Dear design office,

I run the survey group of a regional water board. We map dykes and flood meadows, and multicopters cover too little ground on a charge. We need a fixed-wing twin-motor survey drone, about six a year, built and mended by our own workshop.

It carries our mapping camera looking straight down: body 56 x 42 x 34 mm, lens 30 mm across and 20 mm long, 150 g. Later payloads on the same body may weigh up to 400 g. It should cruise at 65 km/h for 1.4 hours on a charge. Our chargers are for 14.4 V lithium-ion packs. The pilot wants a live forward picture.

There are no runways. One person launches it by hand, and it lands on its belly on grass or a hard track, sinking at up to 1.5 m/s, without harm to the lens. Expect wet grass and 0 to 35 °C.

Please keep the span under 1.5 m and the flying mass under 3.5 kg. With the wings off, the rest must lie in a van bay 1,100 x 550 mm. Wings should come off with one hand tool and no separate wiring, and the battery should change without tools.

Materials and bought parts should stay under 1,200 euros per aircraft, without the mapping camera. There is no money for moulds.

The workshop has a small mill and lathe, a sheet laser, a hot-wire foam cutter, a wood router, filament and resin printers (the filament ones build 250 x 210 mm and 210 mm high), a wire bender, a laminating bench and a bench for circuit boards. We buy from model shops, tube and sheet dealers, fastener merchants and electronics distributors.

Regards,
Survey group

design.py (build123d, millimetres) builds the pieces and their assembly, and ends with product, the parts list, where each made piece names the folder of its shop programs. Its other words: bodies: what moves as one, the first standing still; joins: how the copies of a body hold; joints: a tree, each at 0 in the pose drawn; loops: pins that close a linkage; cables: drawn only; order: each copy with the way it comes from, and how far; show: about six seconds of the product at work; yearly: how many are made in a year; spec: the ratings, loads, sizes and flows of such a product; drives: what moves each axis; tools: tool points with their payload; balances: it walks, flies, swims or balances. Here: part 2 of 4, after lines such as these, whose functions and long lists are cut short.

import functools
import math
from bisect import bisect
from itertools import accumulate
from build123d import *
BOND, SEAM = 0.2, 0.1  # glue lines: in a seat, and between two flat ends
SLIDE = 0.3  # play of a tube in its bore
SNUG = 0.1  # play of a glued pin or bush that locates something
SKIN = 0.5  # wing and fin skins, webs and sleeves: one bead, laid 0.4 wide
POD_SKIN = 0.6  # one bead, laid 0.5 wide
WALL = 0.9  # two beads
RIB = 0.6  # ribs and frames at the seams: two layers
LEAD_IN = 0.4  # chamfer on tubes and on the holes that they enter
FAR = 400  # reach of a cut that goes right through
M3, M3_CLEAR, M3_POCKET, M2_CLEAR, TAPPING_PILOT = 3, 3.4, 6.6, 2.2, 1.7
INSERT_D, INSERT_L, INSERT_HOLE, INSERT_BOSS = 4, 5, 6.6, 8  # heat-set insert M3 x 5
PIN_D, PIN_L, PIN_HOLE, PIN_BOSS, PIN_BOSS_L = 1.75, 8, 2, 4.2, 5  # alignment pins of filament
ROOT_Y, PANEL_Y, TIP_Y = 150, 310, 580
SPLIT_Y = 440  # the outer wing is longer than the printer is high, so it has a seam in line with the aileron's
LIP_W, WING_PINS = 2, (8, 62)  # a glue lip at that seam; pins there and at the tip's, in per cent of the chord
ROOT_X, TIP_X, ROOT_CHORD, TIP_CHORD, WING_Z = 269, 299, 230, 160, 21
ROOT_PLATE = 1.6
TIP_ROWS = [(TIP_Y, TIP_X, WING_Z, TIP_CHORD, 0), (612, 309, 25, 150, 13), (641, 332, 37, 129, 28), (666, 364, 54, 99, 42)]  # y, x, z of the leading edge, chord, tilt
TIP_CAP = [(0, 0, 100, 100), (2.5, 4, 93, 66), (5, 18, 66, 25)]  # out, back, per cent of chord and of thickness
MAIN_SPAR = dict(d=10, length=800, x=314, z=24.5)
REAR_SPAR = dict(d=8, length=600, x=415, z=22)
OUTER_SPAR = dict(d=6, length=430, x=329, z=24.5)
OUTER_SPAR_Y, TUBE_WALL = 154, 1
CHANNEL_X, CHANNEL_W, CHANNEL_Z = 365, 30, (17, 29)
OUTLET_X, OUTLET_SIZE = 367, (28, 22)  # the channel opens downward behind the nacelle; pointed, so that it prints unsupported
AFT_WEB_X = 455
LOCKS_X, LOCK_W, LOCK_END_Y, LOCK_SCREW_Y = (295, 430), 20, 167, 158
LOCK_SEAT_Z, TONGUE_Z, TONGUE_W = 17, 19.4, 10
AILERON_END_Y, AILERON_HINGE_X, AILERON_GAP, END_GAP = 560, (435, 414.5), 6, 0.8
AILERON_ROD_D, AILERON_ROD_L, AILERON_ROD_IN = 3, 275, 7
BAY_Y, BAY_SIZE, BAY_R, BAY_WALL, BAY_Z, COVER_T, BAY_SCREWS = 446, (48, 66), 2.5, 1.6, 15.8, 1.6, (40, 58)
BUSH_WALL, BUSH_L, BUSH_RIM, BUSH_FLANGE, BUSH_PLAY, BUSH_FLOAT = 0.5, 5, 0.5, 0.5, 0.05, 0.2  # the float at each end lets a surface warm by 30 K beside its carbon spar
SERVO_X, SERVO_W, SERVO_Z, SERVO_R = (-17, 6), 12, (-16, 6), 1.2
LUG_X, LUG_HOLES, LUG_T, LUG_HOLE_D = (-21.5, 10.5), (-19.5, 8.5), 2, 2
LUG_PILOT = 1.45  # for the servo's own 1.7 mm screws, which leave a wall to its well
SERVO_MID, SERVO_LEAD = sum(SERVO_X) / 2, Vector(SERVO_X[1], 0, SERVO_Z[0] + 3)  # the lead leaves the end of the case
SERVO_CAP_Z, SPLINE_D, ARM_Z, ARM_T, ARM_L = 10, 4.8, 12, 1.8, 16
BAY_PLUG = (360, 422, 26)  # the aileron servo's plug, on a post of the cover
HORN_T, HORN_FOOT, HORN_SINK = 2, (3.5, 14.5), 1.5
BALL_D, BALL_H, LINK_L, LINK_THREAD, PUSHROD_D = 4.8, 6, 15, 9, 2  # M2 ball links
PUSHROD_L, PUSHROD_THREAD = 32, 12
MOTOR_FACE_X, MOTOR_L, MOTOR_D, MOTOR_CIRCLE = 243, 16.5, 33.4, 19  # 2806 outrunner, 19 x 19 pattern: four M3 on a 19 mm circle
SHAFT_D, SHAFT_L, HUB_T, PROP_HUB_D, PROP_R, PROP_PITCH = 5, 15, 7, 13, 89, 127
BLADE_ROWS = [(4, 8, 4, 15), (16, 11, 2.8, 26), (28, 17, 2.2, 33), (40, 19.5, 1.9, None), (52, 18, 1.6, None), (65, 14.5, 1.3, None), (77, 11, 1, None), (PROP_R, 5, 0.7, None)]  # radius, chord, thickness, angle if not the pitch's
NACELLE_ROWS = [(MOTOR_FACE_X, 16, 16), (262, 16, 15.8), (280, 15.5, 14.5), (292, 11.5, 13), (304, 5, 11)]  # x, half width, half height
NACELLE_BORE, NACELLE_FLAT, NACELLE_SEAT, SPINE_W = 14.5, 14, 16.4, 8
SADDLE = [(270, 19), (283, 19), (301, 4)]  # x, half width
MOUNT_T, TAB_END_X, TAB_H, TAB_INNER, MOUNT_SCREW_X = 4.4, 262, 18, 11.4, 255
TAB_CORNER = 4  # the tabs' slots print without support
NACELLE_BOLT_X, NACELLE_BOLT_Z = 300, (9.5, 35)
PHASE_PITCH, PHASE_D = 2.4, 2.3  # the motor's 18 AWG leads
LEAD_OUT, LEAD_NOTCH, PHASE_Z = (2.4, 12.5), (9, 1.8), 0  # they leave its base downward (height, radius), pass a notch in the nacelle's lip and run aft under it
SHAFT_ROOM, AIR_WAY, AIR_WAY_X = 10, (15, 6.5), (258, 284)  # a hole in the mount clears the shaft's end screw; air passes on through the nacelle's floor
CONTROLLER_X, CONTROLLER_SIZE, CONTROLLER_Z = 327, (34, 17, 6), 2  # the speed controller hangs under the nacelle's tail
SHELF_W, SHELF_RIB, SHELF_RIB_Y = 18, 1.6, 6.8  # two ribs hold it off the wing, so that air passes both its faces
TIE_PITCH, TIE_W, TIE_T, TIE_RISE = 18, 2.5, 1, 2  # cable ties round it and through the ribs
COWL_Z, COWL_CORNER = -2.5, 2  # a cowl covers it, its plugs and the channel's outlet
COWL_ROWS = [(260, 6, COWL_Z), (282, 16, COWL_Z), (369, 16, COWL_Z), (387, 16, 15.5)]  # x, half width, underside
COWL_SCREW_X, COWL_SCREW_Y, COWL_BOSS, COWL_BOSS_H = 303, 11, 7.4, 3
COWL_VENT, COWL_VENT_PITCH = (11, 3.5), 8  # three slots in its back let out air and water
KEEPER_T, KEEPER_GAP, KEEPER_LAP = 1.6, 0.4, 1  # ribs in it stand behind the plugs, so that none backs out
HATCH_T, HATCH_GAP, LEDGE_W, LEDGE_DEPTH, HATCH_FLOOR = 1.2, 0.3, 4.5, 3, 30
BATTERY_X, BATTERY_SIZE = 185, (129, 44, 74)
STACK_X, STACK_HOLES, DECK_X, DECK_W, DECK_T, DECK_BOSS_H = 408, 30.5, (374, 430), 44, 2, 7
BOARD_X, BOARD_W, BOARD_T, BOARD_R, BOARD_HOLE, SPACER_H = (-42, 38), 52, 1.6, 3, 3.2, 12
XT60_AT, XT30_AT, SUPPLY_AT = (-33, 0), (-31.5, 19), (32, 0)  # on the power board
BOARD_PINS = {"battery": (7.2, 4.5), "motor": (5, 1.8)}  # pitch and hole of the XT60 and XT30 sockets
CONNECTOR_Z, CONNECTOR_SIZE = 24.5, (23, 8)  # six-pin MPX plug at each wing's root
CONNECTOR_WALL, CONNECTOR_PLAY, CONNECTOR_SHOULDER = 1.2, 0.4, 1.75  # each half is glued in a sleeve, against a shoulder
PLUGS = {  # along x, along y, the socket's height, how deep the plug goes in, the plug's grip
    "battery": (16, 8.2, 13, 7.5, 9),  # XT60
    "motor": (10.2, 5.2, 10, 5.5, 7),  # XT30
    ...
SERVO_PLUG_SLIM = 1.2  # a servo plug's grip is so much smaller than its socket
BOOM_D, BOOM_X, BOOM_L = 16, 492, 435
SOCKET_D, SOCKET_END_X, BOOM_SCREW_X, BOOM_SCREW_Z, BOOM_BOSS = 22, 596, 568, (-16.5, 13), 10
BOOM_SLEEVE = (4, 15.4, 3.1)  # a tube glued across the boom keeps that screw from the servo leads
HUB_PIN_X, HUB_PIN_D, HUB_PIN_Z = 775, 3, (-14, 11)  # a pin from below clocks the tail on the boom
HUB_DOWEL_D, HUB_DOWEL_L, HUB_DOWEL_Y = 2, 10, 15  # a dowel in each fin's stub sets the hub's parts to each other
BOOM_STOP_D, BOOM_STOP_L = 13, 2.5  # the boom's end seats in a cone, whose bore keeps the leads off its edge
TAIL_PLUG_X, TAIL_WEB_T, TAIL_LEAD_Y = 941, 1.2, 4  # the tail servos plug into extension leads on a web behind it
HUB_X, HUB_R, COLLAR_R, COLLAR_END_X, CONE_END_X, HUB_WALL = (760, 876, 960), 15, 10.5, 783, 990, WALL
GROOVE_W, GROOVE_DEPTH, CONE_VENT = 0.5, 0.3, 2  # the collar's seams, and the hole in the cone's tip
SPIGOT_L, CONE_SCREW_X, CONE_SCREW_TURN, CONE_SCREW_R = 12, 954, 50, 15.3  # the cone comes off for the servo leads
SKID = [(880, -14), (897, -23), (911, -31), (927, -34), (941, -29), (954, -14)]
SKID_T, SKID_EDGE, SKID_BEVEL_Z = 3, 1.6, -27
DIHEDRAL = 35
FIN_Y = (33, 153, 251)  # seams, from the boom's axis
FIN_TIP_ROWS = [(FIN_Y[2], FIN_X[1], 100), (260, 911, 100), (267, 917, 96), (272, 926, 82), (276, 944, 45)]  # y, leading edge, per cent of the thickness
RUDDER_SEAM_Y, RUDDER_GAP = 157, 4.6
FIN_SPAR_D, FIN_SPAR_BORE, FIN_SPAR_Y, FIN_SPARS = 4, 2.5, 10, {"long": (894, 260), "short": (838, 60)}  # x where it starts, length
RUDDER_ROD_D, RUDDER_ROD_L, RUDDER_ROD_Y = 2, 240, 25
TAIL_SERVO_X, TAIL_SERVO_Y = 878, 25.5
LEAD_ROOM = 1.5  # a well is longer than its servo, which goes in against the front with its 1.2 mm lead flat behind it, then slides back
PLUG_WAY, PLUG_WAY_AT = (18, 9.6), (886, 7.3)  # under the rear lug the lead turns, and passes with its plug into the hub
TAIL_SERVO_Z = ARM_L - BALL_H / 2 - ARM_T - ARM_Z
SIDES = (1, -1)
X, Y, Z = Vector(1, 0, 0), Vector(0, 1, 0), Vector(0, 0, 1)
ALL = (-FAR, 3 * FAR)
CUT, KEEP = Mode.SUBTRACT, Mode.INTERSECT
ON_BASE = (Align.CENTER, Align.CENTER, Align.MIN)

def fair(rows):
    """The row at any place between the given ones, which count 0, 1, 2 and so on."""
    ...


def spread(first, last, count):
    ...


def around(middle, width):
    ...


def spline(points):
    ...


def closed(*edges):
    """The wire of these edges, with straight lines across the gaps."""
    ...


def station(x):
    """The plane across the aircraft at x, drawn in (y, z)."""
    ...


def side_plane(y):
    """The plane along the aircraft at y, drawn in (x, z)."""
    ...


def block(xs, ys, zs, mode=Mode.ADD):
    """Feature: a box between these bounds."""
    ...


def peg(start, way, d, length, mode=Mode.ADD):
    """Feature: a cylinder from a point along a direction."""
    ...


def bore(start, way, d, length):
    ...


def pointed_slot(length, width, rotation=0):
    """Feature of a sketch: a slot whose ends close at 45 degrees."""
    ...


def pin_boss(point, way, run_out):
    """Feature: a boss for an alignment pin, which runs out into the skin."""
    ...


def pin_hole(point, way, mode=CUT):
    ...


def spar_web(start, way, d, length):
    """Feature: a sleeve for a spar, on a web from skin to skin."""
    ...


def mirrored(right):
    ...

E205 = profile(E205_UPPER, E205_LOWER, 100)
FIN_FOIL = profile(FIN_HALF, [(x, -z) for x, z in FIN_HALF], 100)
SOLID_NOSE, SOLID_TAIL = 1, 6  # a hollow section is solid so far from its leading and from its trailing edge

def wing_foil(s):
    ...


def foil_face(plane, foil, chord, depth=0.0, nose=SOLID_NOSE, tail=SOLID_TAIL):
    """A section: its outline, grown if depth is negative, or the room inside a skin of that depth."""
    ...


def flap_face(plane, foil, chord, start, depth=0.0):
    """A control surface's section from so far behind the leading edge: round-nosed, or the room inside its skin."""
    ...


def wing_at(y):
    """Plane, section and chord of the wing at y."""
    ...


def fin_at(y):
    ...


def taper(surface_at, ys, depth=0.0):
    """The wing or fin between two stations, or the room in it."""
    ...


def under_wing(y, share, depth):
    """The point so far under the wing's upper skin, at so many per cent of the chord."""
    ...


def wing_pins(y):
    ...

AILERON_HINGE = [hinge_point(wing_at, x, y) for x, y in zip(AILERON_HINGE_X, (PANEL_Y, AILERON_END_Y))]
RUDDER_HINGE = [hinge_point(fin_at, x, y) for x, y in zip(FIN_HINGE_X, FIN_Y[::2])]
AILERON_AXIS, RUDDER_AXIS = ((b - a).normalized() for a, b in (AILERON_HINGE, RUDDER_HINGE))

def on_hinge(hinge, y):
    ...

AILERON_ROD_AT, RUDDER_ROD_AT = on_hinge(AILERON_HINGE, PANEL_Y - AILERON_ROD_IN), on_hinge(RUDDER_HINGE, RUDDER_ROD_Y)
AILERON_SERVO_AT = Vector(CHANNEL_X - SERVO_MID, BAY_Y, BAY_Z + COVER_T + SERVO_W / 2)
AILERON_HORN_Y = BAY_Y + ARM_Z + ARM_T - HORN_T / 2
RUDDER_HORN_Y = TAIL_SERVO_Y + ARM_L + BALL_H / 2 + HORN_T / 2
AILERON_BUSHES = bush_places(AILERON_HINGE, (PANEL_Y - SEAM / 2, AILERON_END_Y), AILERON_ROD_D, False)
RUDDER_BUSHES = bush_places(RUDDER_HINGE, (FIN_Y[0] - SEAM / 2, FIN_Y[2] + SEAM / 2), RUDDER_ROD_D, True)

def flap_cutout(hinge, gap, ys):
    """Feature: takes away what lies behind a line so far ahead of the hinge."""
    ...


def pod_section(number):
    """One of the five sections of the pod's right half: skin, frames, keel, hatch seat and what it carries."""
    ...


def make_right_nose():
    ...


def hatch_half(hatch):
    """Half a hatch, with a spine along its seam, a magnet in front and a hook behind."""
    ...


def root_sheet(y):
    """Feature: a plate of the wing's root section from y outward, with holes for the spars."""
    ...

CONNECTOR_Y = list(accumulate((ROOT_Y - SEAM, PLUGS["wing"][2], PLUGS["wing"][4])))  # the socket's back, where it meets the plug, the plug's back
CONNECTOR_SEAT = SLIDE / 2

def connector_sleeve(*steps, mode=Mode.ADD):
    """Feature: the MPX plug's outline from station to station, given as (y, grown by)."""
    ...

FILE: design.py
def connector_wire_hole():
    """Feature: the leads pass between two shoulders, with their plugs on."""
    block(around(CHANNEL_X, CONNECTOR_SIZE[0] - 2 * CONNECTOR_SHOULDER), ALL, around(CONNECTOR_Z, CONNECTOR_SIZE[1] + 2 * CONNECTOR_SEAT), CUT)


TONGUE_END_Y = LOCK_SCREW_Y + TONGUE_W / 2
TONGUE_SLOT_Z = (TONGUE_Z, TONGUE_Z + INSERT_L + SLIDE)


@functools.cache
def make_right_root_plate():
    """Its two tongues reach into the wing's locks, and its sleeve holds the MPX socket."""
    (back, front, _), outside = CONNECTOR_Y, CONNECTOR_SEAT + CONNECTOR_WALL
    with BuildPart() as plate:
        root_sheet(ROOT_Y - SEAM - ROOT_PLATE)
        chamfer(plate.edges().filter_by(GeomType.CIRCLE), LEAD_IN)
        for x in LOCKS_X:
            block(around(x, TONGUE_W), (ROOT_Y - 1, TONGUE_END_Y), (TONGUE_Z, TONGUE_Z + INSERT_L))
            bore((x, LOCK_SCREW_Y, 0), Z, INSERT_D, FAR)
        chamfer(plate.faces().group_by(Axis.Y)[-1].edges(), 0.8)
        connector_sleeve((back, outside), (front - 1, outside), (front - BOND, outside - LEAD_IN))
        connector_sleeve((back, CONNECTOR_SEAT), (front, CONNECTOR_SEAT), mode=CUT)
        connector_wire_hole()
    return plate.part


# ---------------------------------------------------------------- wing

RIB_OUT_Y = ROOT_Y + BOND / 2 + ROOT_PLATE
WING_SPANS = {  # where each panel starts and ends, the end that it is printed on first
    "inner": (PANEL_Y - SEAM / 2, RIB_OUT_Y + SEAM),
    "middle": (PANEL_Y + SEAM / 2, SPLIT_Y - SEAM / 2),
    "outer": (TIP_Y - SEAM / 2, SPLIT_Y + SEAM / 2),
}


@functools.cache
def make_right_root_rib():
    """Its sleeve passes over the root plate's. The MPX plug is glued in it while mated, with the wing on its spars."""
    (_, front, back), start = CONNECTOR_Y, RIB_OUT_Y - ROOT_PLATE
    mouth, neck = CONNECTOR_SEAT + CONNECTOR_WALL + CONNECTOR_PLAY, front + SLIDE + CONNECTOR_WALL + CONNECTOR_PLAY
    wide, narrow = mouth + CONNECTOR_WALL, CONNECTOR_SEAT + CONNECTOR_WALL
    with BuildPart() as rib:
        root_sheet(start)
        chamfer(rib.edges().filter_by(GeomType.CIRCLE), LEAD_IN)
        for x in LOCKS_X:
            block(around(x, TONGUE_W + 2 * SLIDE), ALL, (TONGUE_SLOT_Z[0] - SLIDE, TONGUE_SLOT_Z[1]), CUT)
        connector_sleeve((RIB_OUT_Y, wide), (front + 1, wide), (neck + 1, narrow), (back + ROOT_PLATE, narrow))
        connector_sleeve((start, mouth + LEAD_IN), (start + LEAD_IN, mouth), (front + SLIDE, mouth), (neck, CONNECTOR_SEAT), (back, CONNECTOR_SEAT), mode=CUT)
        connector_wire_hole()
    return rib.part


def lock_prism(x, grow, mode):
    """Feature: the half-round plan of a wing lock."""
    with BuildSketch() as plan:
        with Locations((x, LOCK_END_Y - LOCK_W)):
            SlotOverall(2 * LOCK_W + 2 * grow, LOCK_W + 2 * grow, rotation=90)
    extrude(plan.sketch, FAR, mode=mode)


def wing_lock(x):
    """A block flush with both skins; a screw from below clamps the root plate's tongue in it."""
    with BuildPart() as lock:
        add(taper(wing_at, (WING_SPANS["inner"][1], LOCK_END_Y + 1)))
        lock_prism(x, 0, KEEP)
        bounds = lock.part.bounding_box()
        block(ALL, ALL, (bounds.min.Z + 0.4 * (x < CHANNEL_X), bounds.max.Z - 0.4), KEEP)  # flats in place of sharp corners
        block(around(x, TONGUE_W + 2 * SLIDE), (0, TONGUE_END_Y + SLIDE), TONGUE_SLOT_Z, CUT)
        bore((x, LOCK_SCREW_Y, LOCK_SEAT_Z), -Z, M3_POCKET, FAR)
        bore((x, LOCK_SCREW_Y, LOCK_SEAT_Z), Z, M3_CLEAR, 8.8)
    return lock.part


def wing_lip(y, way):
    """A land for the glue inside the skin, with a sloping back, which prints unsupported at the top of a panel."""
    land, foot = y + way * RIB, y + way * (RIB + 2 * LIP_W)
    stations = ((foot, SKIN / 2, SOLID_NOSE / 4), (land, LIP_W, 4 * SOLID_NOSE), (y - way, LIP_W, 4 * SOLID_NOSE))
    with BuildPart() as lip:
        block(ALL, (y - way, foot), ALL)
        loft([foil_face(*wing_at(at), depth, nose, TIP_CHORD / 5) for at, depth, nose in stations], ruled=True, mode=CUT)
    return lip.part


def wing_panel(name):
    """A thin skin on spanwise webs, with a rib where it stands on the printer's bed."""
    foot, top = WING_SPANS[name]
    way = 1 if top > foot else -1
    span = sorted((foot - way, top + way))
    seams = {"inner": [], "middle": [(SPLIT_Y, -way)], "outer": [(SPLIT_Y, -way), (TIP_Y, way)]}[name]
    spars = {"inner": [MAIN_SPAR, REAR_SPAR], "middle": [MAIN_SPAR], "outer": []}[name]
    with BuildPart() as structure:
        block(ALL, (foot - way, foot + way * RIB), ALL)
        block(around(CHANNEL_X, CHANNEL_W), span, CHANNEL_Z, CUT)
        for spar, end in [(OUTER_SPAR, span[1])] + [(spar, min(span[1], spar["length"] / 2 + 2) if name == "middle" else span[1]) for spar in spars]:
            spar_web((spar["x"], span[0], spar["z"]), Y, spar["d"], end - span[0])
        for x in around(CHANNEL_X, CHANNEL_W + SKIN):
            block(around(x, SKIN), span, ALL)
        for y, inward in seams:
            for point, share in zip(wing_pins(y), WING_PINS):
                pin_boss(point, Y * inward, under_wing(y + inward * 3 * PIN_BOSS_L, share, -SKIN))
        if name != "outer":
            block(around(NACELLE_BOLT_X, INSERT_BOSS), around(PANEL_Y, INSERT_BOSS), ALL)
        if name == "inner":
            block(around(AFT_WEB_X, SKIN), span, ALL)
            block(around(AILERON_HINGE_X[0], 8), (PANEL_Y - AILERON_ROD_IN - 2, span[1]), ALL)
        else:
            add(wing_lip(top, -way))
            block(around(CHANNEL_X, BAY_SIZE[0] + 2 * BOND), around(BAY_Y, BAY_SIZE[1] + 2 * BOND), ALL, CUT)

    with BuildPart() as room:
        add(taper(wing_at, span, SKIN))
        add(structure.part, mode=CUT)
        if name != "inner":
            flap_cutout(AILERON_HINGE, AILERON_GAP + SKIN, (PANEL_Y - 5, TIP_Y + 5))

    with BuildPart() as panel:
        add(taper(wing_at, sorted((foot, top))))
        add(room.part, mode=CUT)
        for spar in spars:
            bore((spar["x"], 0, spar["z"]), Y, spar["d"] + SLIDE, spar["length"] / 2 + 0.5)
        bore((OUTER_SPAR["x"], 0, OUTER_SPAR["z"]), Y, OUTER_SPAR["d"] + SLIDE, 2 * FAR)
        bore(AILERON_ROD_AT - AILERON_AXIS * BOND, AILERON_AXIS, AILERON_ROD_D + SLIDE, FAR)
        for y, _ in seams:
            for point in wing_pins(y):
                pin_hole(point, Y)
        if name != "outer":
            bore((NACELLE_BOLT_X, PANEL_Y, 0), Z, M3_CLEAR, FAR)
            with BuildSketch(Plane.XY.offset(CHANNEL_Z[0] + 1)), Locations((OUTLET_X, PANEL_Y)):
                pointed_slot(*OUTLET_SIZE, rotation=90)
            extrude(amount=-FAR, mode=CUT)
        if name == "inner":
            for x in LOCKS_X:
                lock_prism(x, BOND, CUT)
        else:
            flap_cutout(AILERON_HINGE, AILERON_GAP, (PANEL_Y - 5, AILERON_END_Y))
            with BuildSketch(Plane.XY.offset(BAY_Z + COVER_T + 1)), Locations((CHANNEL_X, BAY_Y)):
                RectangleRounded(BAY_SIZE[0] + 2 * BOND, BAY_SIZE[1] + 2 * BOND, BAY_R)
            extrude(amount=-FAR, mode=CUT)
    return panel.part


@functools.cache
def make_right_wing_tip():
    """Curves up and back, and ends in a low dome."""
    tip_row = fair([(TIP_ROWS[0][0] + SEAM / 2, *TIP_ROWS[0][1:]), *TIP_ROWS[1:]])

    def section(v, depth=0.0, out=0, back=0, long=100, thick=100):
        y, x, z, chord, tilt = tip_row(v)
        outward = Y.rotate(Axis.X, tilt)
        plane = Plane(Vector(x + back, y, z) + outward * out, x_dir=X, z_dir=-outward)
        return foil_face(plane, lambda s: wing_foil(s) * thick / long, chord * long / 100, depth, 2.5 * SOLID_NOSE)

    last = len(TIP_ROWS) - 1
    with BuildPart() as room:
        loft([section(v, POD_SKIN) for v in spread(0.025, last - 0.1, 7)])
        peg((OUTER_SPAR["x"], TIP_Y, OUTER_SPAR["z"]), Y, OUTER_SPAR["d"] + 3, 6, CUT)
        for point in wing_pins(TIP_Y):
            peg(point, Y, PIN_BOSS, PIN_BOSS_L, CUT)
    with BuildPart() as tip:
        loft([section(v) for v in spread(0, last, 7)])
        loft([section(last, 0, *cap) for cap in TIP_CAP])
        add(room.part, mode=CUT)
        bore((OUTER_SPAR["x"], OUTER_SPAR_Y, OUTER_SPAR["z"]), Y, OUTER_SPAR["d"] + SLIDE, OUTER_SPAR["length"] + SLIDE)
        block(around(CHANNEL_X, CHANNEL_W), around(TIP_Y, 4), around(CONNECTOR_Z - 1, 8), CUT)
        for point in wing_pins(TIP_Y):
            pin_hole(point, Y)
    return tip.part


def flap_segment(surface_at, hinge, ys, rod_d, bush, horn_y=None, horn_zs=None):
    """A length of aileron or ruddervator: a round nose on the hinge rod, a hollow body, a seat for a bush and a slot for the horn."""
    seat = rod_d + 2 * BUSH_WALL + SNUG

    def sections(stations, depth):
        web = ((rod_d + SLIDE) / 2 + WALL) * bool(depth)  # the rod's bore lies against a web
        return [flap_face(*surface_at(y), on_hinge(hinge, y).X + web - surface_at(y)[0].origin.X, depth) for y in stations]

    with BuildPart() as room:
        loft(sections((ys[0] + RIB, ys[1] - WALL), SKIN), ruled=True)
        bore(*bush, seat + 2 * WALL, BUSH_L + 2 * WALL)
        if horn_y:
            block(ALL, around(horn_y, HORN_T + 4), ALL, CUT)
    with BuildPart() as flap:
        loft(sections(ys, 0), ruled=True)
        add(room.part, mode=CUT)
        bore(on_hinge(hinge, ys[0] - 5), hinge[1] - hinge[0], rod_d + SLIDE, FAR)
        bore(*bush, seat, BUSH_L + SLIDE)
        bore(*bush, seat + 2 * BUSH_RIM + SLIDE, BUSH_FLANGE + SLIDE)
        if horn_y:
            at = on_hinge(hinge, horn_y)
            block((at.X + HORN_FOOT[0] - BOND, at.X + HORN_FOOT[1] + BOND), around(horn_y, HORN_T + 2 * BOND), [at.Z + z for z in horn_zs], CUT)
    return flap.part


def make_horn():
    """Origin on the hinge line, the ball link's hole above it."""
    front, back = HORN_FOOT
    with BuildPart() as horn:
        with BuildSketch(Plane.XZ):
            Polygon((front, -HORN_SINK), (back, -HORN_SINK), (back, 6), (2.2, ARM_L + 2), (-2.6, ARM_L - 1.4), (front, 6), align=None)
            with Locations((0, ARM_L)):
                Circle(3.2)
                Circle(M2_CLEAR / 2, mode=CUT)
        extrude(amount=HORN_T / 2, both=True)
    return horn.part


BAY_POINTS = [Vector(CHANNEL_X + i * BAY_SCREWS[0] / 2, BAY_Y + j * BAY_SCREWS[1] / 2, BAY_Z) for i in SIDES for j in SIDES]


@functools.cache
def make_right_servo_frame():
    """Glued to the upper skin across the panels' seam, with an insert in each corner."""
    with BuildPart() as frame:
        with BuildSketch(Plane.XY.offset(BAY_Z + COVER_T)), Locations((CHANNEL_X, BAY_Y)):
            RectangleRounded(*BAY_SIZE, BAY_R)
            Rectangle(*(size - 2 * BAY_WALL for size in BAY_SIZE), mode=CUT)
            with GridLocations(*BAY_SCREWS, 2, 2):
                RectangleRounded(INSERT_BOSS, INSERT_BOSS, BAY_R)
        extrude(amount=WING_Z)
        add(Pos(0, 0, -SKIN - BOND) * taper(wing_at, around(BAY_Y, 2 * BAY_SIZE[1])), mode=KEEP)
        for point in BAY_POINTS:
            bore(point, Z, INSERT_D, COVER_T + INSERT_HOLE + 1)
        block(around(CHANNEL_X, CHANNEL_W - 4), ALL, (CHANNEL_Z[0] + 6, FAR), CUT)
    return frame.part


@functools.cache
def make_right_servo_cover():
    """The servo lies on it, screwed to two posts, and its arm reaches down through the slot."""
    at = AILERON_SERVO_AT
    with BuildPart() as cover:
        with BuildSketch(Plane.XY.offset(BAY_Z)):
            with Locations((CHANNEL_X, BAY_Y)):
                RectangleRounded(*BAY_SIZE, BAY_R)
                with GridLocations(*BAY_SCREWS, 2, 2):
                    Circle(M3_CLEAR / 2, mode=CUT)
            with Locations((at.X, at.Y + ARM_Z + ARM_T / 2)):
                RectangleRounded(18, ARM_T + 2.4, 1, mode=CUT)
        extrude(amount=COVER_T)
        for hole, end, way in zip(LUG_HOLES, SERVO_X, (-1, 1)):
            block((at.X + end + way * SLIDE, at.X + hole + way * 3), (at.Y - 7, at.Y), (BAY_Z + COVER_T, at.Z + 4))
            bore(at + X * hole, -Y, LUG_PILOT, 7)
        x, y, z = BAY_PLUG
        block((x, x + PLUGS["servo"][2]), around(y, 6), (BAY_Z + COVER_T, z - (PLUGS["servo"][0] + BOND) / 2))
    return cover.part


MOUNT_AT = Vector(MOTOR_FACE_X, PANEL_Y, WING_Z)
MOTOR_POINTS = [(X * MOTOR_CIRCLE / 2).rotate(Axis.Z, angle) for angle in range(45, 360, 90)]
CONTROLLER_AT, CONTROLLER_TOP = Vector(CONTROLLER_X, PANEL_Y, CONTROLLER_Z), CONTROLLER_Z + CONTROLLER_SIZE[2]
PLUGS_Z = CONTROLLER_Z + CONTROLLER_SIZE[2] / 2
AIR_WAY_AT = [Vector(x, PANEL_Y, z) for x, z in zip(AIR_WAY_X, (WING_Z, PLUGS_Z))]
COWL_POINTS = [Vector(COWL_SCREW_X, y, COWL_Z) for y in around(PANEL_Y, 2 * COWL_SCREW_Y)]


def tab_outline(grow):
    """The motor mount's tabs as seen from the side, or their slots."""
    with BuildSketch(Plane.XZ) as outline:
        Rectangle(2 * (TAB_END_X - MOTOR_FACE_X + grow), TAB_H + 2 * grow)
        chamfer(outline.vertices(), TAB_CORNER)
    return outline.sketch


def nacelle_saddle(grow=0.0):
    with BuildPart() as saddle:
        add(taper(wing_at, around(PANEL_Y, 3 * SADDLE[0][1]), -BOND - HATCH_T - grow))
        with BuildSketch():
            Polygon(*[(x, PANEL_Y - w - grow) for x, w in SADDLE], *[(x, PANEL_Y + w + grow) for x, w in reversed(SADDLE)], align=None)
        extrude(amount=FAR, mode=KEEP)
    return saddle.part


def nacelle_tube(grow=0.0):
    with BuildPart() as tube:
        for x, wide, tall in NACELLE_ROWS:
            with BuildSketch(station(x)), Locations((PANEL_Y, WING_Z)):
                Ellipse(wide + grow, tall + grow)
        loft()
    return tube.part


@functools.cache
def make_right_nacelle():
    """A tube for the motor mount on a saddle, which is glued and bolted over the wing's leading edge and runs on under it as a shelf."""
    span = around(PANEL_Y, 3 * SADDLE[0][1])
    low, high = NACELLE_BOLT_Z
    front, back = around(CONTROLLER_X, CONTROLLER_SIZE[0])
    with BuildPart() as shelf:
        add(taper(wing_at, span, -BOND - HATCH_T))
        block((SADDLE[1][0], back), around(PANEL_Y, SHELF_W), (0, WING_Z), KEEP)
        with BuildSketch(side_plane(PANEL_Y)) as rib:
            Polygon((front, CONTROLLER_TOP), (back, CONTROLLER_TOP), (back, WING_Z), (front + CONTROLLER_TOP - WING_Z, WING_Z), align=None)
            with Locations((CONTROLLER_X, CONTROLLER_TOP + TIE_RISE)), GridLocations(TIE_PITCH, 0, 2, 1):
                Rectangle(TIE_W + 2 * SLIDE, TIE_T + 2 * SLIDE, align=(Align.CENTER, Align.MIN), mode=CUT)
        for y in around(0, 2 * SHELF_RIB_Y):
            extrude(Pos(0, y, 0) * rib.sketch, SHELF_RIB / 2, both=True)
    with BuildPart() as nacelle:
        add(nacelle_tube())
        add([nacelle_saddle(), shelf.part])
        for point in COWL_POINTS:  # posts for the cowl, with a ramp in front
            (ahead, behind), foot = around(point.X, COWL_BOSS), point.Z + COWL_BOSS_H
            with BuildSketch(side_plane(point.Y)):
                Polygon((ahead, foot), (behind, foot), (behind, WING_Z), (ahead + foot - WING_Z, WING_Z), align=None)
            extrude(amount=COWL_BOSS / 2, both=True)
            bore(point, Z, INSERT_D, COWL_BOSS_H + INSERT_HOLE)
        with BuildSketch(side_plane(PANEL_Y)):
            flats = [(x, WING_Z + way * NACELLE_SEAT) for way, xs in ((1, (MOUNT_SCREW_X + 5, MOTOR_FACE_X)), (-1, (MOTOR_FACE_X, MOUNT_SCREW_X + 5))) for x in xs]
            Polygon(*flats, (NACELLE_ROWS[2][0], low - 3.5), (NACELLE_BOLT_X - 5, low), (NACELLE_BOLT_X, low), (NACELLE_BOLT_X, high), (NACELLE_BOLT_X - 5, high), (NACELLE_ROWS[2][0], high + 1), align=None)
        extrude(amount=SPINE_W / 2, both=True)
        peg((NACELLE_BOLT_X, PANEL_Y, low), Z, SPINE_W + 1, high - low)
        add(taper(wing_at, around(PANEL_Y, 4 * SADDLE[0][1]), -BOND), mode=CUT)
        with BuildSketch(station(MOTOR_FACE_X)), Locations((PANEL_Y, WING_Z)):
            Circle(NACELLE_BORE)
            Rectangle(FAR, 2 * NACELLE_FLAT, mode=KEEP)
        extrude(amount=TAB_END_X - MOTOR_FACE_X + BOND, mode=CUT)
        for x, wide, tall in ((TAB_END_X + BOND, NACELLE_BORE - 0.1, NACELLE_FLAT - 0.1), (NACELLE_ROWS[2][0] + 8, 11, 3.2)):
            with BuildSketch(station(x)), Locations((PANEL_Y, WING_Z)):
                Ellipse(wide, tall)
        loft(mode=CUT)
        start, end = AIR_WAY_AT
        with BuildSketch(Plane(start, x_dir=Y, z_dir=end - start)):
            RectangleRounded(*AIR_WAY, 1)
        extrude(amount=(end - start).length + AIR_WAY[1], mode=CUT)
        with BuildSketch(side_plane(PANEL_Y)), Locations((MOTOR_FACE_X, WING_Z - NACELLE_SEAT)):  # the notch for the motor's leads
            RegularPolygon(LEAD_NOTCH[1], 4)
        extrude(amount=LEAD_NOTCH[0] / 2, both=True, mode=CUT)
        extrude(Pos(MOUNT_AT) * tab_outline(BOND), FAR, both=True, mode=CUT)
        bore((MOUNT_SCREW_X, PANEL_Y, 0), Z, M3_CLEAR, FAR)
        bore((NACELLE_BOLT_X, PANEL_Y, WING_Z), Z, M3_CLEAR, FAR)
        bore((NACELLE_BOLT_X, PANEL_Y, WING_Z), -Z, INSERT_D, FAR)
    return nacelle.part


def cowl_body(wall):
    """The cowl's outside, or the room in it: a trough, open in front, whose back slopes up to the wing."""
    with BuildPart() as body:
        for (x, half, z), back in zip(COWL_ROWS, (-1, 0, -0.5, -0.5)):
            with BuildSketch(station(x + back * wall)) as section, Locations((PANEL_Y, z + wall)):
                Rectangle(2 * (half - wall * (1.5 if back == -1 else 1)), WING_Z + 2 - z, align=(Align.CENTER, Align.MIN))
                chamfer(section.vertices().group_by(Axis.Y)[0], COWL_CORNER - wall / 2)
        loft(ruled=True)
    return body.part


@functools.cache
def make_right_controller_cowl():
    """Keeps grass and spray from the speed controller. The motor's leads and cooling air enter at its mouth."""
    reach = {kind: PLUGS[kind][2] + PLUGS[kind][4] + CONTROLLER_SIZE[0] / 2 + KEEPER_GAP for kind in ("phase", "motor", "servo")}
    keepers = [  # where each rib starts and ends, and the height of its plug
        (CONTROLLER_X - reach["phase"], CONTROLLER_X - reach["phase"] - KEEPER_T, PLUGS["phase"][1]),
        (CONTROLLER_X + reach["motor"], CONTROLLER_X + reach["motor"] + KEEPER_T, PLUGS["motor"][1]),
        (CONTROLLER_X + reach["servo"], CONTROLLER_X + reach["motor"], PLUGS["servo"][0] - SERVO_PLUG_SLIM),
    ]
    with BuildPart() as cowl:
        add(cowl_body(0))
        add(cowl_body(WALL), mode=CUT)
        for first, last, high in keepers:
            block((first, last), around(PANEL_Y, PLUGS["phase"][0]), (COWL_Z, PLUGS_Z - high / 2 + KEEPER_LAP))
        for point in COWL_POINTS:
            peg(point + Z * COWL_BOSS_H, -Z, COWL_BOSS, COWL_BOSS_H - WALL + SEAM)
            bore(point, Z, M3_CLEAR, COWL_BOSS_H)
        with BuildSketch(Plane.XY.offset(COWL_Z)), Locations((COWL_ROWS[2][0] + COWL_VENT[0] / 2 - 3, PANEL_Y)), GridLocations(0, COWL_VENT_PITCH, 1, 3):
            SlotOverall(*COWL_VENT)
        extrude(amount=WING_Z, mode=CUT)
        block(ALL, ALL, (WING_Z - 4, FAR), CUT)
        add(taper(wing_at, around(PANEL_Y, 4 * SADDLE[0][1]), -BOND), mode=CUT)
        add(nacelle_saddle(SLIDE), mode=CUT)
        add(nacelle_tube(SLIDE), mode=CUT)
    return cowl.part


LUG_TOP = NACELLE_FLAT - BOND / 2


def make_motor_mount():
    """Origin on the motor's face. Side tabs key it in the nacelle; two lugs take its screws."""
    length, screw_x = TAB_END_X - MOTOR_FACE_X, MOUNT_SCREW_X - MOTOR_FACE_X
    with BuildPart() as mount:
        with BuildSketch(Plane.YZ):
            Circle(NACELLE_ROWS[0][1])
            Rectangle(2 * TAB_INNER, FAR, mode=CUT)
        extrude(amount=length)
        extrude(tab_outline(0), FAR, both=True, mode=KEEP)
        with BuildSketch(Plane.YZ):
            Circle(NACELLE_BORE - BOND)
            Rectangle(FAR, 2 * LUG_TOP, mode=KEEP)
        extrude(amount=MOUNT_T)
        with BuildSketch(Plane.YZ):
            Circle(NACELLE_BORE - BOND)
            Rectangle(INSERT_BOSS, 2 * LUG_TOP, mode=KEEP)
            Rectangle(FAR, 2 * (LUG_TOP - INSERT_HOLE), mode=CUT)
        extrude(amount=screw_x + INSERT_BOSS / 2)
        with BuildSketch(Plane.YZ):
            Circle(SHAFT_ROOM / 2)
            with Locations(*MOTOR_POINTS):
                Circle(M3_CLEAR / 2)
        extrude(amount=MOUNT_T, mode=CUT)
        for point in MOTOR_POINTS:  # room beside the lugs for the screws' heads
            bore((MOUNT_T, point.X, point.Y), X, M3_POCKET - 0.4, length)
        bore((screw_x, 0, -FAR / 2), Z, INSERT_D, FAR)
    return mount.part


# ---------------------------------------------------------------- tail

FIN_SPANS = {"inner": (FIN_Y[0] + SEAM / 2, FIN_Y[1] - SEAM / 2), "outer": (FIN_Y[1] + SEAM / 2, FIN_Y[2] - SEAM / 2)}
FIN_TURNS = {1: Rot(DIHEDRAL, 0, 0), -1: Rot(180 - DIHEDRAL, 0, 0)}

TAIL_SERVO_AT = Vector(TAIL_SERVO_X, TAIL_SERVO_Y, TAIL_SERVO_Z)
TAIL_LEAD = [Vector(PLUG_WAY_AT[0] + 3, 7.8, -8.4), TAIL_SERVO_AT + SERVO_LEAD + X * 5, TAIL_SERVO_AT + SERVO_LEAD]  # from between the hub's walls to the servo
HUB_DOWEL_AT = Vector(HUB_X[1] - HUB_DOWEL_L / 2, HUB_DOWEL_Y, 0)
TAIL_PLUG_AT = Vector(TAIL_PLUG_X, (TAIL_WEB_T + PLUGS["servo"][1] + SEAM) / 2, 0)
CONE_SCREW_WAY = (-Z).rotate(Axis.X, CONE_SCREW_TURN)
CONE_SCREW_AT = X * CONE_SCREW_X + CONE_SCREW_WAY * CONE_SCREW_R


def fin_bores():
    """Feature: bores for both spars and the hinge rod, which all lie side by side."""
    for x, length in FIN_SPARS.values():
        bore(Vector(x, FIN_SPAR_Y, 0) - RUDDER_AXIS * BOND, RUDDER_AXIS, FIN_SPAR_D + SLIDE, length + 3 * BOND)
    bore(RUDDER_ROD_AT - RUDDER_AXIS * BOND, RUDDER_AXIS, RUDDER_ROD_D + SLIDE, RUDDER_ROD_L + 3 * BOND)


def spot_face(end, mode=CUT):
    """Feature: a face square to the hinge, on which the flange of a ruddervator's bush bears."""
    at, way = RUDDER_BUSHES[end]
    peg(at - way * BUSH_FLOAT, way, RUDDER_ROD_D + 2 * (BUSH_WALL + BUSH_RIM + BOND), BUSH_L, mode)


def fin_panel(name):
    foot, top = FIN_SPANS[name]
    with BuildPart() as webs:
        for x, length in FIN_SPARS.values():
            spar_web((x, FIN_SPAR_Y, 0), RUDDER_AXIS, FIN_SPAR_D, length + 2)
    with BuildPart() as room:
        add(taper(fin_at, (foot + RIB, top + 1 if name == "inner" else top - WALL), SKIN))
        flap_cutout(RUDDER_HINGE, RUDDER_GAP + SKIN, (0, FAR))
        add(webs.part, mode=CUT)
    with BuildPart() as panel:
        add(taper(fin_at, (foot, top)))
        add(room.part, mode=CUT)
        flap_cutout(RUDDER_HINGE, RUDDER_GAP, (0, FAR))
        fin_bores()
    return panel.part


def make_fin_tip():
    sections = []
    for y, x, thick in [(FIN_Y[2] + SEAM / 2, *FIN_TIP_ROWS[0][1:]), *FIN_TIP_ROWS[1:]]:
        plane, _, chord = fin_at(y)
        sections.append(foil_face(Plane((x, y, 0), x_dir=X, z_dir=-Y), lambda s: FIN_FOIL(s) * thick / 100, plane.origin.X + chord - x))
    with BuildPart() as tip:
        loft(sections)
        fin_bores()
        spot_face(1)
    return tip.part


@functools.cache
def tail_hub():
    """A double-walled tube on the boom, with a collar, both fins' stubs, their servo wells and the skid."""
    at, stub_y, boom_end = TAIL_SERVO_AT, FIN_Y[0] - SEAM / 2, BOOM_X + BOOM_L
    well_z = at.Z + SERVO_Z[0] - SLIDE
    with BuildPart() as stub:
        add(taper(fin_at, (HUB_R + 3, stub_y)))
        plane, foil, chord = fin_at(HUB_R + 3)
        flare = foil_face(Plane(plane.origin + Vector(-6, -10, 0), x_dir=X, z_dir=-Y), lambda s: 1.6 * foil(s), chord + 6)
        loft([foil_face(plane, foil, chord), flare], ruled=True)
        with BuildSketch(side_plane(stub_y)):  # fairing over the servo's underside
            Polygon((at.X - 36, 0), (at.X - 19, well_z - 1.2), (at.X + 14, well_z - 1.2), (at.X + 31, 0), align=None)
        extrude(amount=stub_y - 6, dir=-Y)
    with BuildPart() as hollows:
        for (front, back), z in ((SERVO_X, well_z), (LUG_X, at.Z)):
            with BuildSketch(Plane.XY.offset(z)) as well, Locations((at.X + SERVO_MID, at.Y)):
                Rectangle(back - front + LEAD_ROOM, SERVO_W + 2 * SLIDE)
                chamfer(well.vertices(), 1)
            extrude(amount=FIN_Y[0])
        with BuildSketch(side_plane(PLUG_WAY_AT[1])), Locations((PLUG_WAY_AT[0], well_z + PLUG_WAY[1] / 2)):
            pointed_slot(*PLUG_WAY)
        extrude(amount=at.Y + SERVO_W / 2 + SLIDE - PLUG_WAY_AT[1], dir=Y)
        for hole in LUG_HOLES:
            peg(at + X * hole, -Z, LUG_PILOT, 5.8)
        peg(HUB_DOWEL_AT - X * SLIDE, X, HUB_DOWEL_D + SNUG, HUB_DOWEL_L + 2 * SLIDE)
    with BuildPart() as jacket:
        inner, outer = (BOOM_D + SLIDE) / 2 + HUB_WALL, HUB_R - HUB_WALL
        with BuildSketch(Plane.XY):
            Polygon((COLLAR_END_X + 6, inner), (CONE_END_X, inner), (CONE_END_X, outer), (COLLAR_END_X + 6, outer), (COLLAR_END_X, outer - 0.8), (COLLAR_END_X, outer - 1.4), align=None)
        revolve(axis=Axis.X)
        with BuildSketch(station(HUB_X[0])):
            for angle, width in ((DIHEDRAL, 7), (180 - DIHEDRAL, 7), (270, HUB_WALL)):
                Rectangle(HUB_R, width, rotation=angle, align=(Align.MIN, Align.CENTER))
        extrude(amount=FAR, mode=CUT)
    with BuildPart() as skid:
        with BuildSketch(Plane.XZ):
            with BuildLine():
                Spline(SKID)
                Line(SKID[-1], SKID[0])
            make_face()
        extrude(amount=SKID_T, both=True)
        with BuildSketch(station(HUB_X[0])):
            half = [(SKID_EDGE / 2, min(z for _, z in SKID) - 1), (SKID_T / 2, SKID_BEVEL_Z), (SKID_T / 2, 0)]
            Polygon(*half, *[(-y, z) for y, z in reversed(half)], align=None)
        extrude(amount=FAR, mode=KEEP)
    with BuildPart() as hub:
        with BuildSketch(Plane.XY) as outline:
            with BuildLine():
                Polyline((COLLAR_END_X, HUB_R), (HUB_X[2], HUB_R), (HUB_X[2], 0), (HUB_X[0], 0), (HUB_X[0], COLLAR_R))
                TangentArc((COLLAR_END_X, HUB_R), (HUB_X[0], COLLAR_R), tangent=-X)
            make_face()
        revolve(axis=Axis.X)
        with BuildSketch(Plane.XZ):  # the collar's seams: along its top, and all round behind it
            with Locations((HUB_X[0], COLLAR_R / 2)):
                Rectangle(COLLAR_END_X - HUB_X[0], HUB_R, align=Align.MIN)
            add(Pos(0, -GROOVE_DEPTH) * outline.sketch, mode=CUT)
        extrude(amount=GROOVE_W / 2, both=True, mode=CUT)
        with BuildSketch(Plane.XY), Locations((COLLAR_END_X, HUB_R)):
            Rectangle(GROOVE_W, 2 * GROOVE_DEPTH)
        revolve(axis=Axis.X, mode=CUT)
        add([FIN_TURNS[1] * stub.part, mirrored(FIN_TURNS[1] * stub.part), skid.part])
        peg(CONE_SCREW_AT, -CONE_SCREW_WAY, 5, 1)
        seat_x, chamber_x = boom_end - LEAD_IN - SLIDE / 2 + SEAM, boom_end + BOOM_STOP_L
        bore((0, 0, 0), X, BOOM_D + SLIDE, seat_x)
        chamfer(hub.edges().filter_by(GeomType.CIRCLE).group_by(Axis.X)[0].sort_by(SortBy.RADIUS)[0], 0.6)
        add(jacket.part, mode=CUT)
        bore((chamber_x, 0, 0), X, 2 * (HUB_R - HUB_WALL), FAR)
        with Locations(station(seat_x)):  # the stop for the boom's end
            Cone((BOOM_D + SLIDE) / 2, BOOM_STOP_D / 2, (BOOM_D + SLIDE - BOOM_STOP_D) / 2, align=ON_BASE, mode=CUT)
        bore((seat_x, 0, 0), X, BOOM_STOP_D, FAR)
        bore((HUB_PIN_X, 0, HUB_PIN_Z[1] + SLIDE), -Z, HUB_PIN_D + SNUG, FAR)
        with BuildSketch(Plane.XZ):  # the web for the extension sockets
            low, high, back = HUB_WALL / 2 - HUB_R, PLUGS["servo"][0] / 2, TAIL_PLUG_X + PLUGS["servo"][2]
            Polygon((chamber_x, low), (back, low), (back, high), (chamber_x + high + BOOM_D / 2 - 1, high), (chamber_x, 1 - BOOM_D / 2), align=None)
        extrude(amount=TAIL_WEB_T / 2, both=True)
        bore(CONE_SCREW_AT, -CONE_SCREW_WAY, M2_CLEAR + BOND, 3)
        with Locations(station(HUB_X[2] - 1.5)):  # the cone's seat
            Cone(HUB_R - HUB_WALL - 1, HUB_R - HUB_WALL + 0.7, 1.7, align=ON_BASE, mode=CUT)
        add([FIN_TURNS[1] * hollows.part, mirrored(FIN_TURNS[1] * hollows.part)], mode=CUT)
        for turn in FIN_TURNS.values():
            with BuildPart(mode=Mode.PRIVATE) as bores:
                for x, length in FIN_SPARS.values():
                    peg(Vector(x, FIN_SPAR_Y, 0) - RUDDER_AXIS * BOND, RUDDER_AXIS, FIN_SPAR_D + SLIDE, length)
                peg(RUDDER_ROD_AT - RUDDER_AXIS * BOND, RUDDER_AXIS, RUDDER_ROD_D + SLIDE, RUDDER_ROD_L)
                spot_face(0, Mode.ADD)
            add(turn * bores.part, mode=CUT)
    return hub.part


def hub_part(xs):
    with BuildPart() as part:
        add(tail_hub())
        block(xs, ALL, ALL, KEEP)
    return part.part


def make_tail_cone():
    """Its spigot sits in the hub, and one screw from below keeps it."""
    start, inner = HUB_X[2] + 0.5, HUB_R - HUB_WALL - BOND
    front = start - SPIGOT_L
    with BuildPart() as cone:
        with BuildSketch(Plane.XY):
            with Locations((start, 0)):
                Ellipse(CONE_END_X - start, HUB_R)
                Rectangle(FAR, FAR, align=Align.MIN, mode=KEEP)
            Polygon((start, 0), (start, HUB_R), (start - HUB_R + inner, inner), (front, inner), (front, 0), align=None)
            Polygon((front, 0), (CONE_END_X - 4, 0), (CONE_END_X - 12, 8.5), (start + 6, inner - 1), (front, inner - 1), align=None, mode=CUT)
        revolve(axis=Axis.X)
        with BuildSketch(Plane((front, 0, 0), x_dir=CONE_SCREW_WAY, z_dir=X)), Locations((inner - 3.5, 0)):
            Rectangle(5.6, 6)
        extrude(amount=SPIGOT_L - 2)
        bore(CONE_SCREW_AT, -CONE_SCREW_WAY, TAPPING_PILOT, CONE_SCREW_R)
        bore((start, 0, 0), X, CONE_VENT, FAR)
    return cone.part


# ---------------------------------------------------------------- the printed pieces of both sides


@functools.cache
def make_right_pod_section_1():
    return pod_section(1)


@functools.cache
def make_right_pod_section_2():
    return pod_section(2)


@functools.cache
def make_right_pod_section_3():
    return pod_section(3)


@functools.cache
def make_right_pod_section_4():
    return pod_section(4)


@functools.cache
def make_right_pod_section_5():
    return pod_section(5)


@functools.cache
def make_right_front_hatch_half():
    return hatch_half("front")


@functools.cache
def make_right_rear_hatch_half():
    return hatch_half("rear")


@functools.cache
def make_right_inner_wing_panel():
    return wing_panel("inner")


@functools.cache
def make_right_middle_wing_panel():
    return wing_panel("middle")


@functools.cache
def make_right_outer_wing_panel():
    return wing_panel("outer")


@functools.cache
def make_right_front_wing_lock():
    return wing_lock(LOCKS_X[0])


@functools.cache
def make_right_rear_wing_lock():
    return wing_lock(LOCKS_X[1])


@functools.cache
def make_right_inner_aileron():
    return flap_segment(wing_at, AILERON_HINGE, (PANEL_Y + END_GAP, SPLIT_Y - SEAM / 2), AILERON_ROD_D, AILERON_BUSHES[0])


@functools.cache
def make_right_outer_aileron():
    return flap_segment(wing_at, AILERON_HINGE, (SPLIT_Y + SEAM / 2, AILERON_END_Y - END_GAP), AILERON_ROD_D, AILERON_BUSHES[1], AILERON_HORN_Y, (-FAR, HORN_SINK + BOND / 2))


def make_left_pod_section_1():
    return mirrored(make_right_pod_section_1())


def make_left_pod_section_2():
    return mirrored(make_right_pod_section_2())


def make_left_pod_section_3():
    return mirrored(make_right_pod_section_3())


def make_left_pod_section_4():
    return mirrored(make_right_pod_section_4())


def make_left_pod_section_5():
    return mirrored(make_right_pod_section_5())


def make_left_front_hatch_half():
    return mirrored(make_right_front_hatch_half())


def make_left_rear_hatch_half():
    return mirrored(make_right_rear_hatch_half())


def make_left_inner_wing_panel():
    return mirrored(make_right_inner_wing_panel())


def make_left_middle_wing_panel():
    return mirrored(make_right_middle_wing_panel())


def make_left_outer_wing_panel():
    return mirrored(make_right_outer_wing_panel())


def make_left_front_wing_lock():
    return mirrored(make_right_front_wing_lock())


def make_left_rear_wing_lock():
    return mirrored(make_right_rear_wing_lock())


def make_left_inner_aileron():
    return mirrored(make_right_inner_aileron())


def make_left_outer_aileron():
    return mirrored(make_right_outer_aileron())


def make_left_nose():
    return mirrored(make_right_nose())


def make_left_root_plate():
    return mirrored(make_right_root_plate())


def make_left_root_rib():
    return mirrored(make_right_root_rib())


def make_left_wing_tip():
    return mirrored(make_right_wing_tip())


def make_left_servo_frame():
    return mirrored(make_right_servo_frame())


def make_left_servo_cover():
    return mirrored(make_right_servo_cover())


def make_left_nacelle():
    return mirrored(make_right_nacelle())


def make_left_controller_cowl():
    return mirrored(make_right_controller_cowl())


def make_inner_fin_panel():
    return fin_panel("inner")


def make_outer_fin_panel():
    return fin_panel("outer")


def make_inner_ruddervator():
    return flap_segment(fin_at, RUDDER_HINGE, (FIN_Y[0] + END_GAP, RUDDER_SEAM_Y - SEAM / 2), RUDDER_ROD_D, RUDDER_BUSHES[0], RUDDER_HORN_Y, (-FAR, FAR))


def make_outer_ruddervator():
    return flap_segment(fin_at, RUDDER_HINGE, (RUDDER_SEAM_Y + SEAM / 2, FIN_Y[2] - END_GAP), RUDDER_ROD_D, RUDDER_BUSHES[1])


def make_front_tail_hub():
    return hub_part((HUB_X[0], HUB_X[1] - SEAM / 2))


def make_rear_tail_hub():
    return hub_part((HUB_X[1] + SEAM / 2, HUB_X[2]))


# ---------------------------------------------------------------- pushrod and power board


def make_pushrod():
    """Threaded M2 at both ends."""
    with BuildPart() as rod:
        peg((-PUSHROD_L / 2, 0, 0), X, PUSHROD_D, PUSHROD_L)
    return rod.part


def make_power_board():
    """Battery inlet, current sensor, two fused motor outlets and the 5 V supply."""
    with BuildPart() as board:
        with BuildSketch():
            with Locations((sum(BOARD_X) / 2, 0)):
                RectangleRounded(BOARD_X[1] - BOARD_X[0], BOARD_W, BOARD_R)
            with GridLocations(STACK_HOLES, STACK_HOLES, 2, 2):
                Circle(BOARD_HOLE / 2, mode=CUT)
            for places, (pitch, hole) in zip(([XT60_AT], [(XT30_AT[0], XT30_AT[1] * side) for side in SIDES]), BOARD_PINS.values()):
                with Locations(*places), GridLocations(pitch, 0, 2, 1):
                    Circle(hole / 2, mode=CUT)
        extrude(amount=BOARD_T)
    return board.part


# ---------------------------------------------------------------- bought parts


def make_tube(d, length, hole=None):
    with BuildPart() as tube:
        with BuildSketch():
            Circle(d / 2)
            if hole:
                Circle(hole / 2, mode=CUT)
        extrude(amount=length)
    return tube.part


def make_carbon(d, length, hole=None):
    with BuildPart() as tube:
        add(make_tube(d, length, hole))
        chamfer(tube.edges().filter_by(GeomType.CIRCLE).sort_by(SortBy.RADIUS)[-2:], LEAD_IN)
    return tube.part


def make_spar(d, length, **_):
    return make_carbon(d, length, d - 2 * TUBE_WALL)


def make_boom():
    """Roll-wrapped, so that it bears the clamp. Bought cut to length; both cross holes are drilled in one setting in V-blocks, before any lead is in."""
    with BuildPart() as boom:
        add(make_spar(BOOM_D, BOOM_L))
        for x, d in ((BOOM_SCREW_X, BOOM_SLEEVE[0]), (HUB_PIN_X, HUB_PIN_D)):
            bore((-BOOM_D, 0, x - BOOM_X), X, d + SNUG / 2, 2 * BOOM_D)
    return boom.part


def make_bush(rod_d):
    """Origin on the flange's outer face."""
    with BuildPart() as bush:
        peg((0, 0, 0), Z, rod_d + 2 * BUSH_WALL, BUSH_L)
        peg((0, 0, 0), Z, rod_d + 2 * (BUSH_WALL + BUSH_RIM), BUSH_FLANGE)
        Hole((rod_d + BUSH_PLAY) / 2)
    return bush.part


def make_insert():
    with BuildPart() as insert:
        peg((0, 0, 0), -Z, INSERT_D, INSERT_L)
        Hole(M3 / 2)
    return insert.part


def make_screw(d, length, head_d, head_h, key, dome=0.0):
    """Cap, button or pan head, the face that bears at the origin."""
    with BuildPart() as screw:
        peg((0, 0, 0), Z, head_d, head_h)
        fillet(screw.edges().sort_by(Axis.Z)[-1], dome or d / 12)
        peg((0, 0, 0), -Z, d, length)
        with BuildSketch(Plane.XY.offset(head_h)):
            if key:
                RegularPolygon(key / 2, 6, major_radius=False)
            else:
                Rectangle(d, d / 4)
                Rectangle(d / 4, d)
        extrude(amount=-0.6 * head_h, mode=CUT)
    return screw.part


def make_nut(d, flats, height, collar=0.0):
    with BuildPart() as nut:
        with BuildSketch():
            RegularPolygon(flats / 2, 6, major_radius=False)
        extrude(amount=height)
        if collar:
            peg((0, 0, height), Z, flats - 0.5, collar)
            fillet(nut.edges().sort_by(Axis.Z)[-1], collar / 2)
        Hole(d / 2)
    return nut.part


BEARING_SIZE, BEARINGS_Z = (4, 9, 4), (1.5, 9)  # 684 ZZ
BASE_T, STATOR_Z, STATOR_R, TOOTH_W, TEETH, POLES = 4, (6.5, 13), 14, 1.8, 12, 14


def make_motor_stator():
    """Base, bearing tube and twelve laminated teeth; z points forward from the mounting face."""
    with BuildPart() as stator:
        with BuildSketch():
            Circle(STATOR_R + 1)
            with PolarLocations(STATOR_R, 4):
                RectangleRounded(12, 8, 2, mode=CUT)
            with Locations(*MOTOR_POINTS):
                Circle(M3 / 2, mode=CUT)
        extrude(amount=BASE_T)
        peg((0, 0, 0), Z, BEARING_SIZE[1] + 2, STATOR_Z[1])
        with BuildSketch(Plane.XY.offset(STATOR_Z[0])):
            Circle(STATOR_R)
            Circle(STATOR_R - 1, mode=CUT)
            with PolarLocations(STATOR_R, TEETH, start_angle=180 / TEETH):
                Rectangle(4, 1.6, mode=CUT)
            with PolarLocations(STATOR_R / 2 - 0.25, TEETH):
                Rectangle(STATOR_R - 0.5, TOOTH_W)
            Circle(STATOR_R / 2)
        extrude(amount=STATOR_Z[1] - STATOR_Z[0])
        Hole(BEARING_SIZE[1] / 2 - 0.6)
        bore((0, 0, 0), Z, BEARING_SIZE[1], BEARINGS_Z[0] + BEARING_SIZE[2])
        bore((0, 0, BEARINGS_Z[1]), Z, BEARING_SIZE[1], BEARING_SIZE[2])
    return stator.part


def make_motor_winding():
    """Its three ends lie in a window of the base, toward +x, where the leads leave at the rim."""
    low, high = STATOR_Z
    with BuildPart() as winding:
        with BuildSketch(Plane.YZ.offset(STATOR_R / 2 + 0.5)), Locations((0, (low + high) / 2)):
            RectangleRounded(2 * TOOTH_W, high - low + 2.6, 1.2)
            Rectangle(TOOTH_W, high - low, mode=CUT)
        coil = extrude(amount=5, mode=Mode.PRIVATE)
        with PolarLocations(0, TEETH):
            add(coil)
        with BuildSketch(Plane.XY.offset(low - 2)):
            Circle(STATOR_R / 2 + 2.5)
            Circle(STATOR_R / 2 + 1, mode=CUT)
        extrude(amount=1.2)
        block((STATOR_R / 2 + 1.5, LEAD_OUT[1]), around(0, 3 * PHASE_PITCH), (LEAD_OUT[0] - PHASE_PITCH / 2, low - 1.8))
    return winding.part


def make_motor_bell():
    """Rotor: ring with fourteen magnets, spoked face, and the shaft with its end screw."""
    low, face = STATOR_Z[0], MOTOR_L - 1.7
    with BuildPart() as bell:
        with BuildSketch(Plane.XY.offset(face)):
            Circle(MOTOR_D / 2)
        extrude(amount=MOTOR_L - face)
        chamfer(bell.edges().sort_by(Axis.Z)[-1], 1)
        with PolarLocations(10.5, 6):
            Hole(3.6)
        with BuildSketch(Plane.XY.offset(low)):
            Circle(MOTOR_D / 2)
            Circle(MOTOR_D / 2 - 1, mode=CUT)
            with PolarLocations(STATOR_R + 1.1, POLES):
                Rectangle(1.6, 5)
        extrude(amount=face - low)
        peg((0, 0, MOTOR_L), Z, SHAFT_D, SHAFT_L)
        peg((0, 0, STATOR_Z[1]), Z, BEARING_SIZE[0] + 1.4, face - STATOR_Z[1])
        peg((0, 0, BEARINGS_Z[0]), Z, BEARING_SIZE[0], face - BEARINGS_Z[0])
        peg((0, 0, BEARINGS_Z[0]), -Z, BEARING_SIZE[0] + 1.4, 1.2)
    return bell.part


def make_motor_bearing():
    return make_tube(BEARING_SIZE[1], BEARING_SIZE[2], BEARING_SIZE[0] + 0.04)


@functools.cache
def make_right_propeller():
    """Two blades, turning clockwise as seen from behind; z points forward."""
    with BuildPart() as blade:
        for radius, chord, thick, angle in BLADE_ROWS:
            angle = math.radians(angle) if angle else math.atan(PROP_PITCH / (math.tau * radius))
            plane = Plane((radius, 0, HUB_T / 2), x_dir=(0, -math.cos(angle), -math.sin(angle)), z_dir=-X)
            points = [(chord * (s * s - 0.45), (thick - 0.4) * E205(s) / 10.4 + 0.2 * s - thick / 4) for s in spread(-1, 1, 11)]
            add(plane * Face(closed(spline(points))))
        loft()
    with BuildPart() as propeller:
        Cylinder(PROP_HUB_D / 2, HUB_T, rotation=(0, 0, 90), align=ON_BASE)
        with PolarLocations(0, 2):
            add(blade.part)
        Hole((SHAFT_D + 0.05) / 2)
    return propeller.part


def make_left_propeller():
    return mirrored(make_right_propeller())


SPLINE_Z, OUTPUT_Z = (SERVO_CAP_Z + 0.4, ARM_Z + 1), 4


def spline_teeth(mode):
    """Feature: the servo's twenty-tooth output spline."""
    with BuildSketch(Plane.XY.offset(SPLINE_Z[0])) as teeth:
        Polygon(*[Vector(SPLINE_D / 2 - 0.3 * (k % 2), 0).rotate(Axis.Z, 9 * k) for k in range(40)], align=None)
    extrude(teeth.sketch, SPLINE_Z[1] - SPLINE_Z[0], mode=mode)


def make_servo_case():
    with BuildPart() as case:
        block(SERVO_X, around(0, SERVO_W), SERVO_Z)
        block(LUG_X, around(0, SERVO_W), (0, LUG_T))
        fillet(case.edges().filter_by(Axis.Z), SERVO_R)
        peg((0, 0, SERVO_Z[1]), Z, SERVO_W - 0.6, SERVO_CAP_Z - SERVO_Z[1])
        peg((-SERVO_W / 2, 0, SERVO_Z[1]), Z, 5.4, SERVO_CAP_Z - SERVO_Z[1])
        bore((0, 0, OUTPUT_Z), Z, SPLINE_D + 0.06, FAR)
        for x in LUG_HOLES:
            bore((x, 0, 0), Z, LUG_HOLE_D, LUG_T)
    return case.part


def make_servo_output():
    with BuildPart() as output:
        peg((0, 0, OUTPUT_Z + 0.05), Z, SPLINE_D, SPLINE_Z[0] - OUTPUT_Z - 0.05)
        spline_teeth(Mode.ADD)
        bore((0, 0, SPLINE_Z[1]), -Z, PUSHROD_D, 6)
    return output.part


def make_servo_arm():
    """Points along x."""
    with BuildPart() as arm:
        with BuildSketch(Plane.XY.offset(ARM_Z)):
            Polygon((0, -3.2), (ARM_L, -2.4), (ARM_L, 2.4), (0, 3.2), align=None)
            with Locations((ARM_L, 0)):
                Circle(2.6)
        extrude(amount=ARM_T)
        peg((0, 0, SPLINE_Z[0]), Z, 7, ARM_Z + ARM_T - SPLINE_Z[0])
        spline_teeth(CUT)
        with Locations((0, 0, ARM_Z), (ARM_L, 0, ARM_Z)):
            Hole(M2_CLEAR / 2)
    return arm.part


def make_link_ball():
    with BuildPart() as ball:
        Sphere(BALL_D / 2)
        Cylinder(1.6, BALL_H)
        Hole(PUSHROD_D / 2 + 0.05)
    return ball.part


def make_link_socket():
    with BuildPart() as socket:
        Cylinder(BALL_D / 2 + 1.2, 2.4)
        block((0, 5), around(0, 3.4), around(0, 2.4))
        peg((5, 0, 0), X, 2 * PUSHROD_D, LINK_L - 5)
        Sphere(BALL_D / 2 + 0.03, rotation=(0, 0, 180), mode=CUT)
        bore((LINK_L, 0, 0), -X, PUSHROD_D, LINK_THREAD + 0.6)
    return socket.part


def make_case(size, radius=1.0):
    """The housing of a bought unit, standing on z = 0."""
    with BuildPart() as case:
        Box(*size, align=ON_BASE)
        fillet(case.edges().filter_by(Axis.Z), radius)
    return case.part


def make_battery():
    """Twelve upright 21700 cells in two rows."""
    with BuildPart() as pack:
        Box(*BATTERY_SIZE, align=ON_BASE)
        fillet(pack.edges().filter_by(Axis.Z), 11)
        fillet(pack.faces().sort_by(Axis.Z)[-1].edges(), 3)
    return pack.part
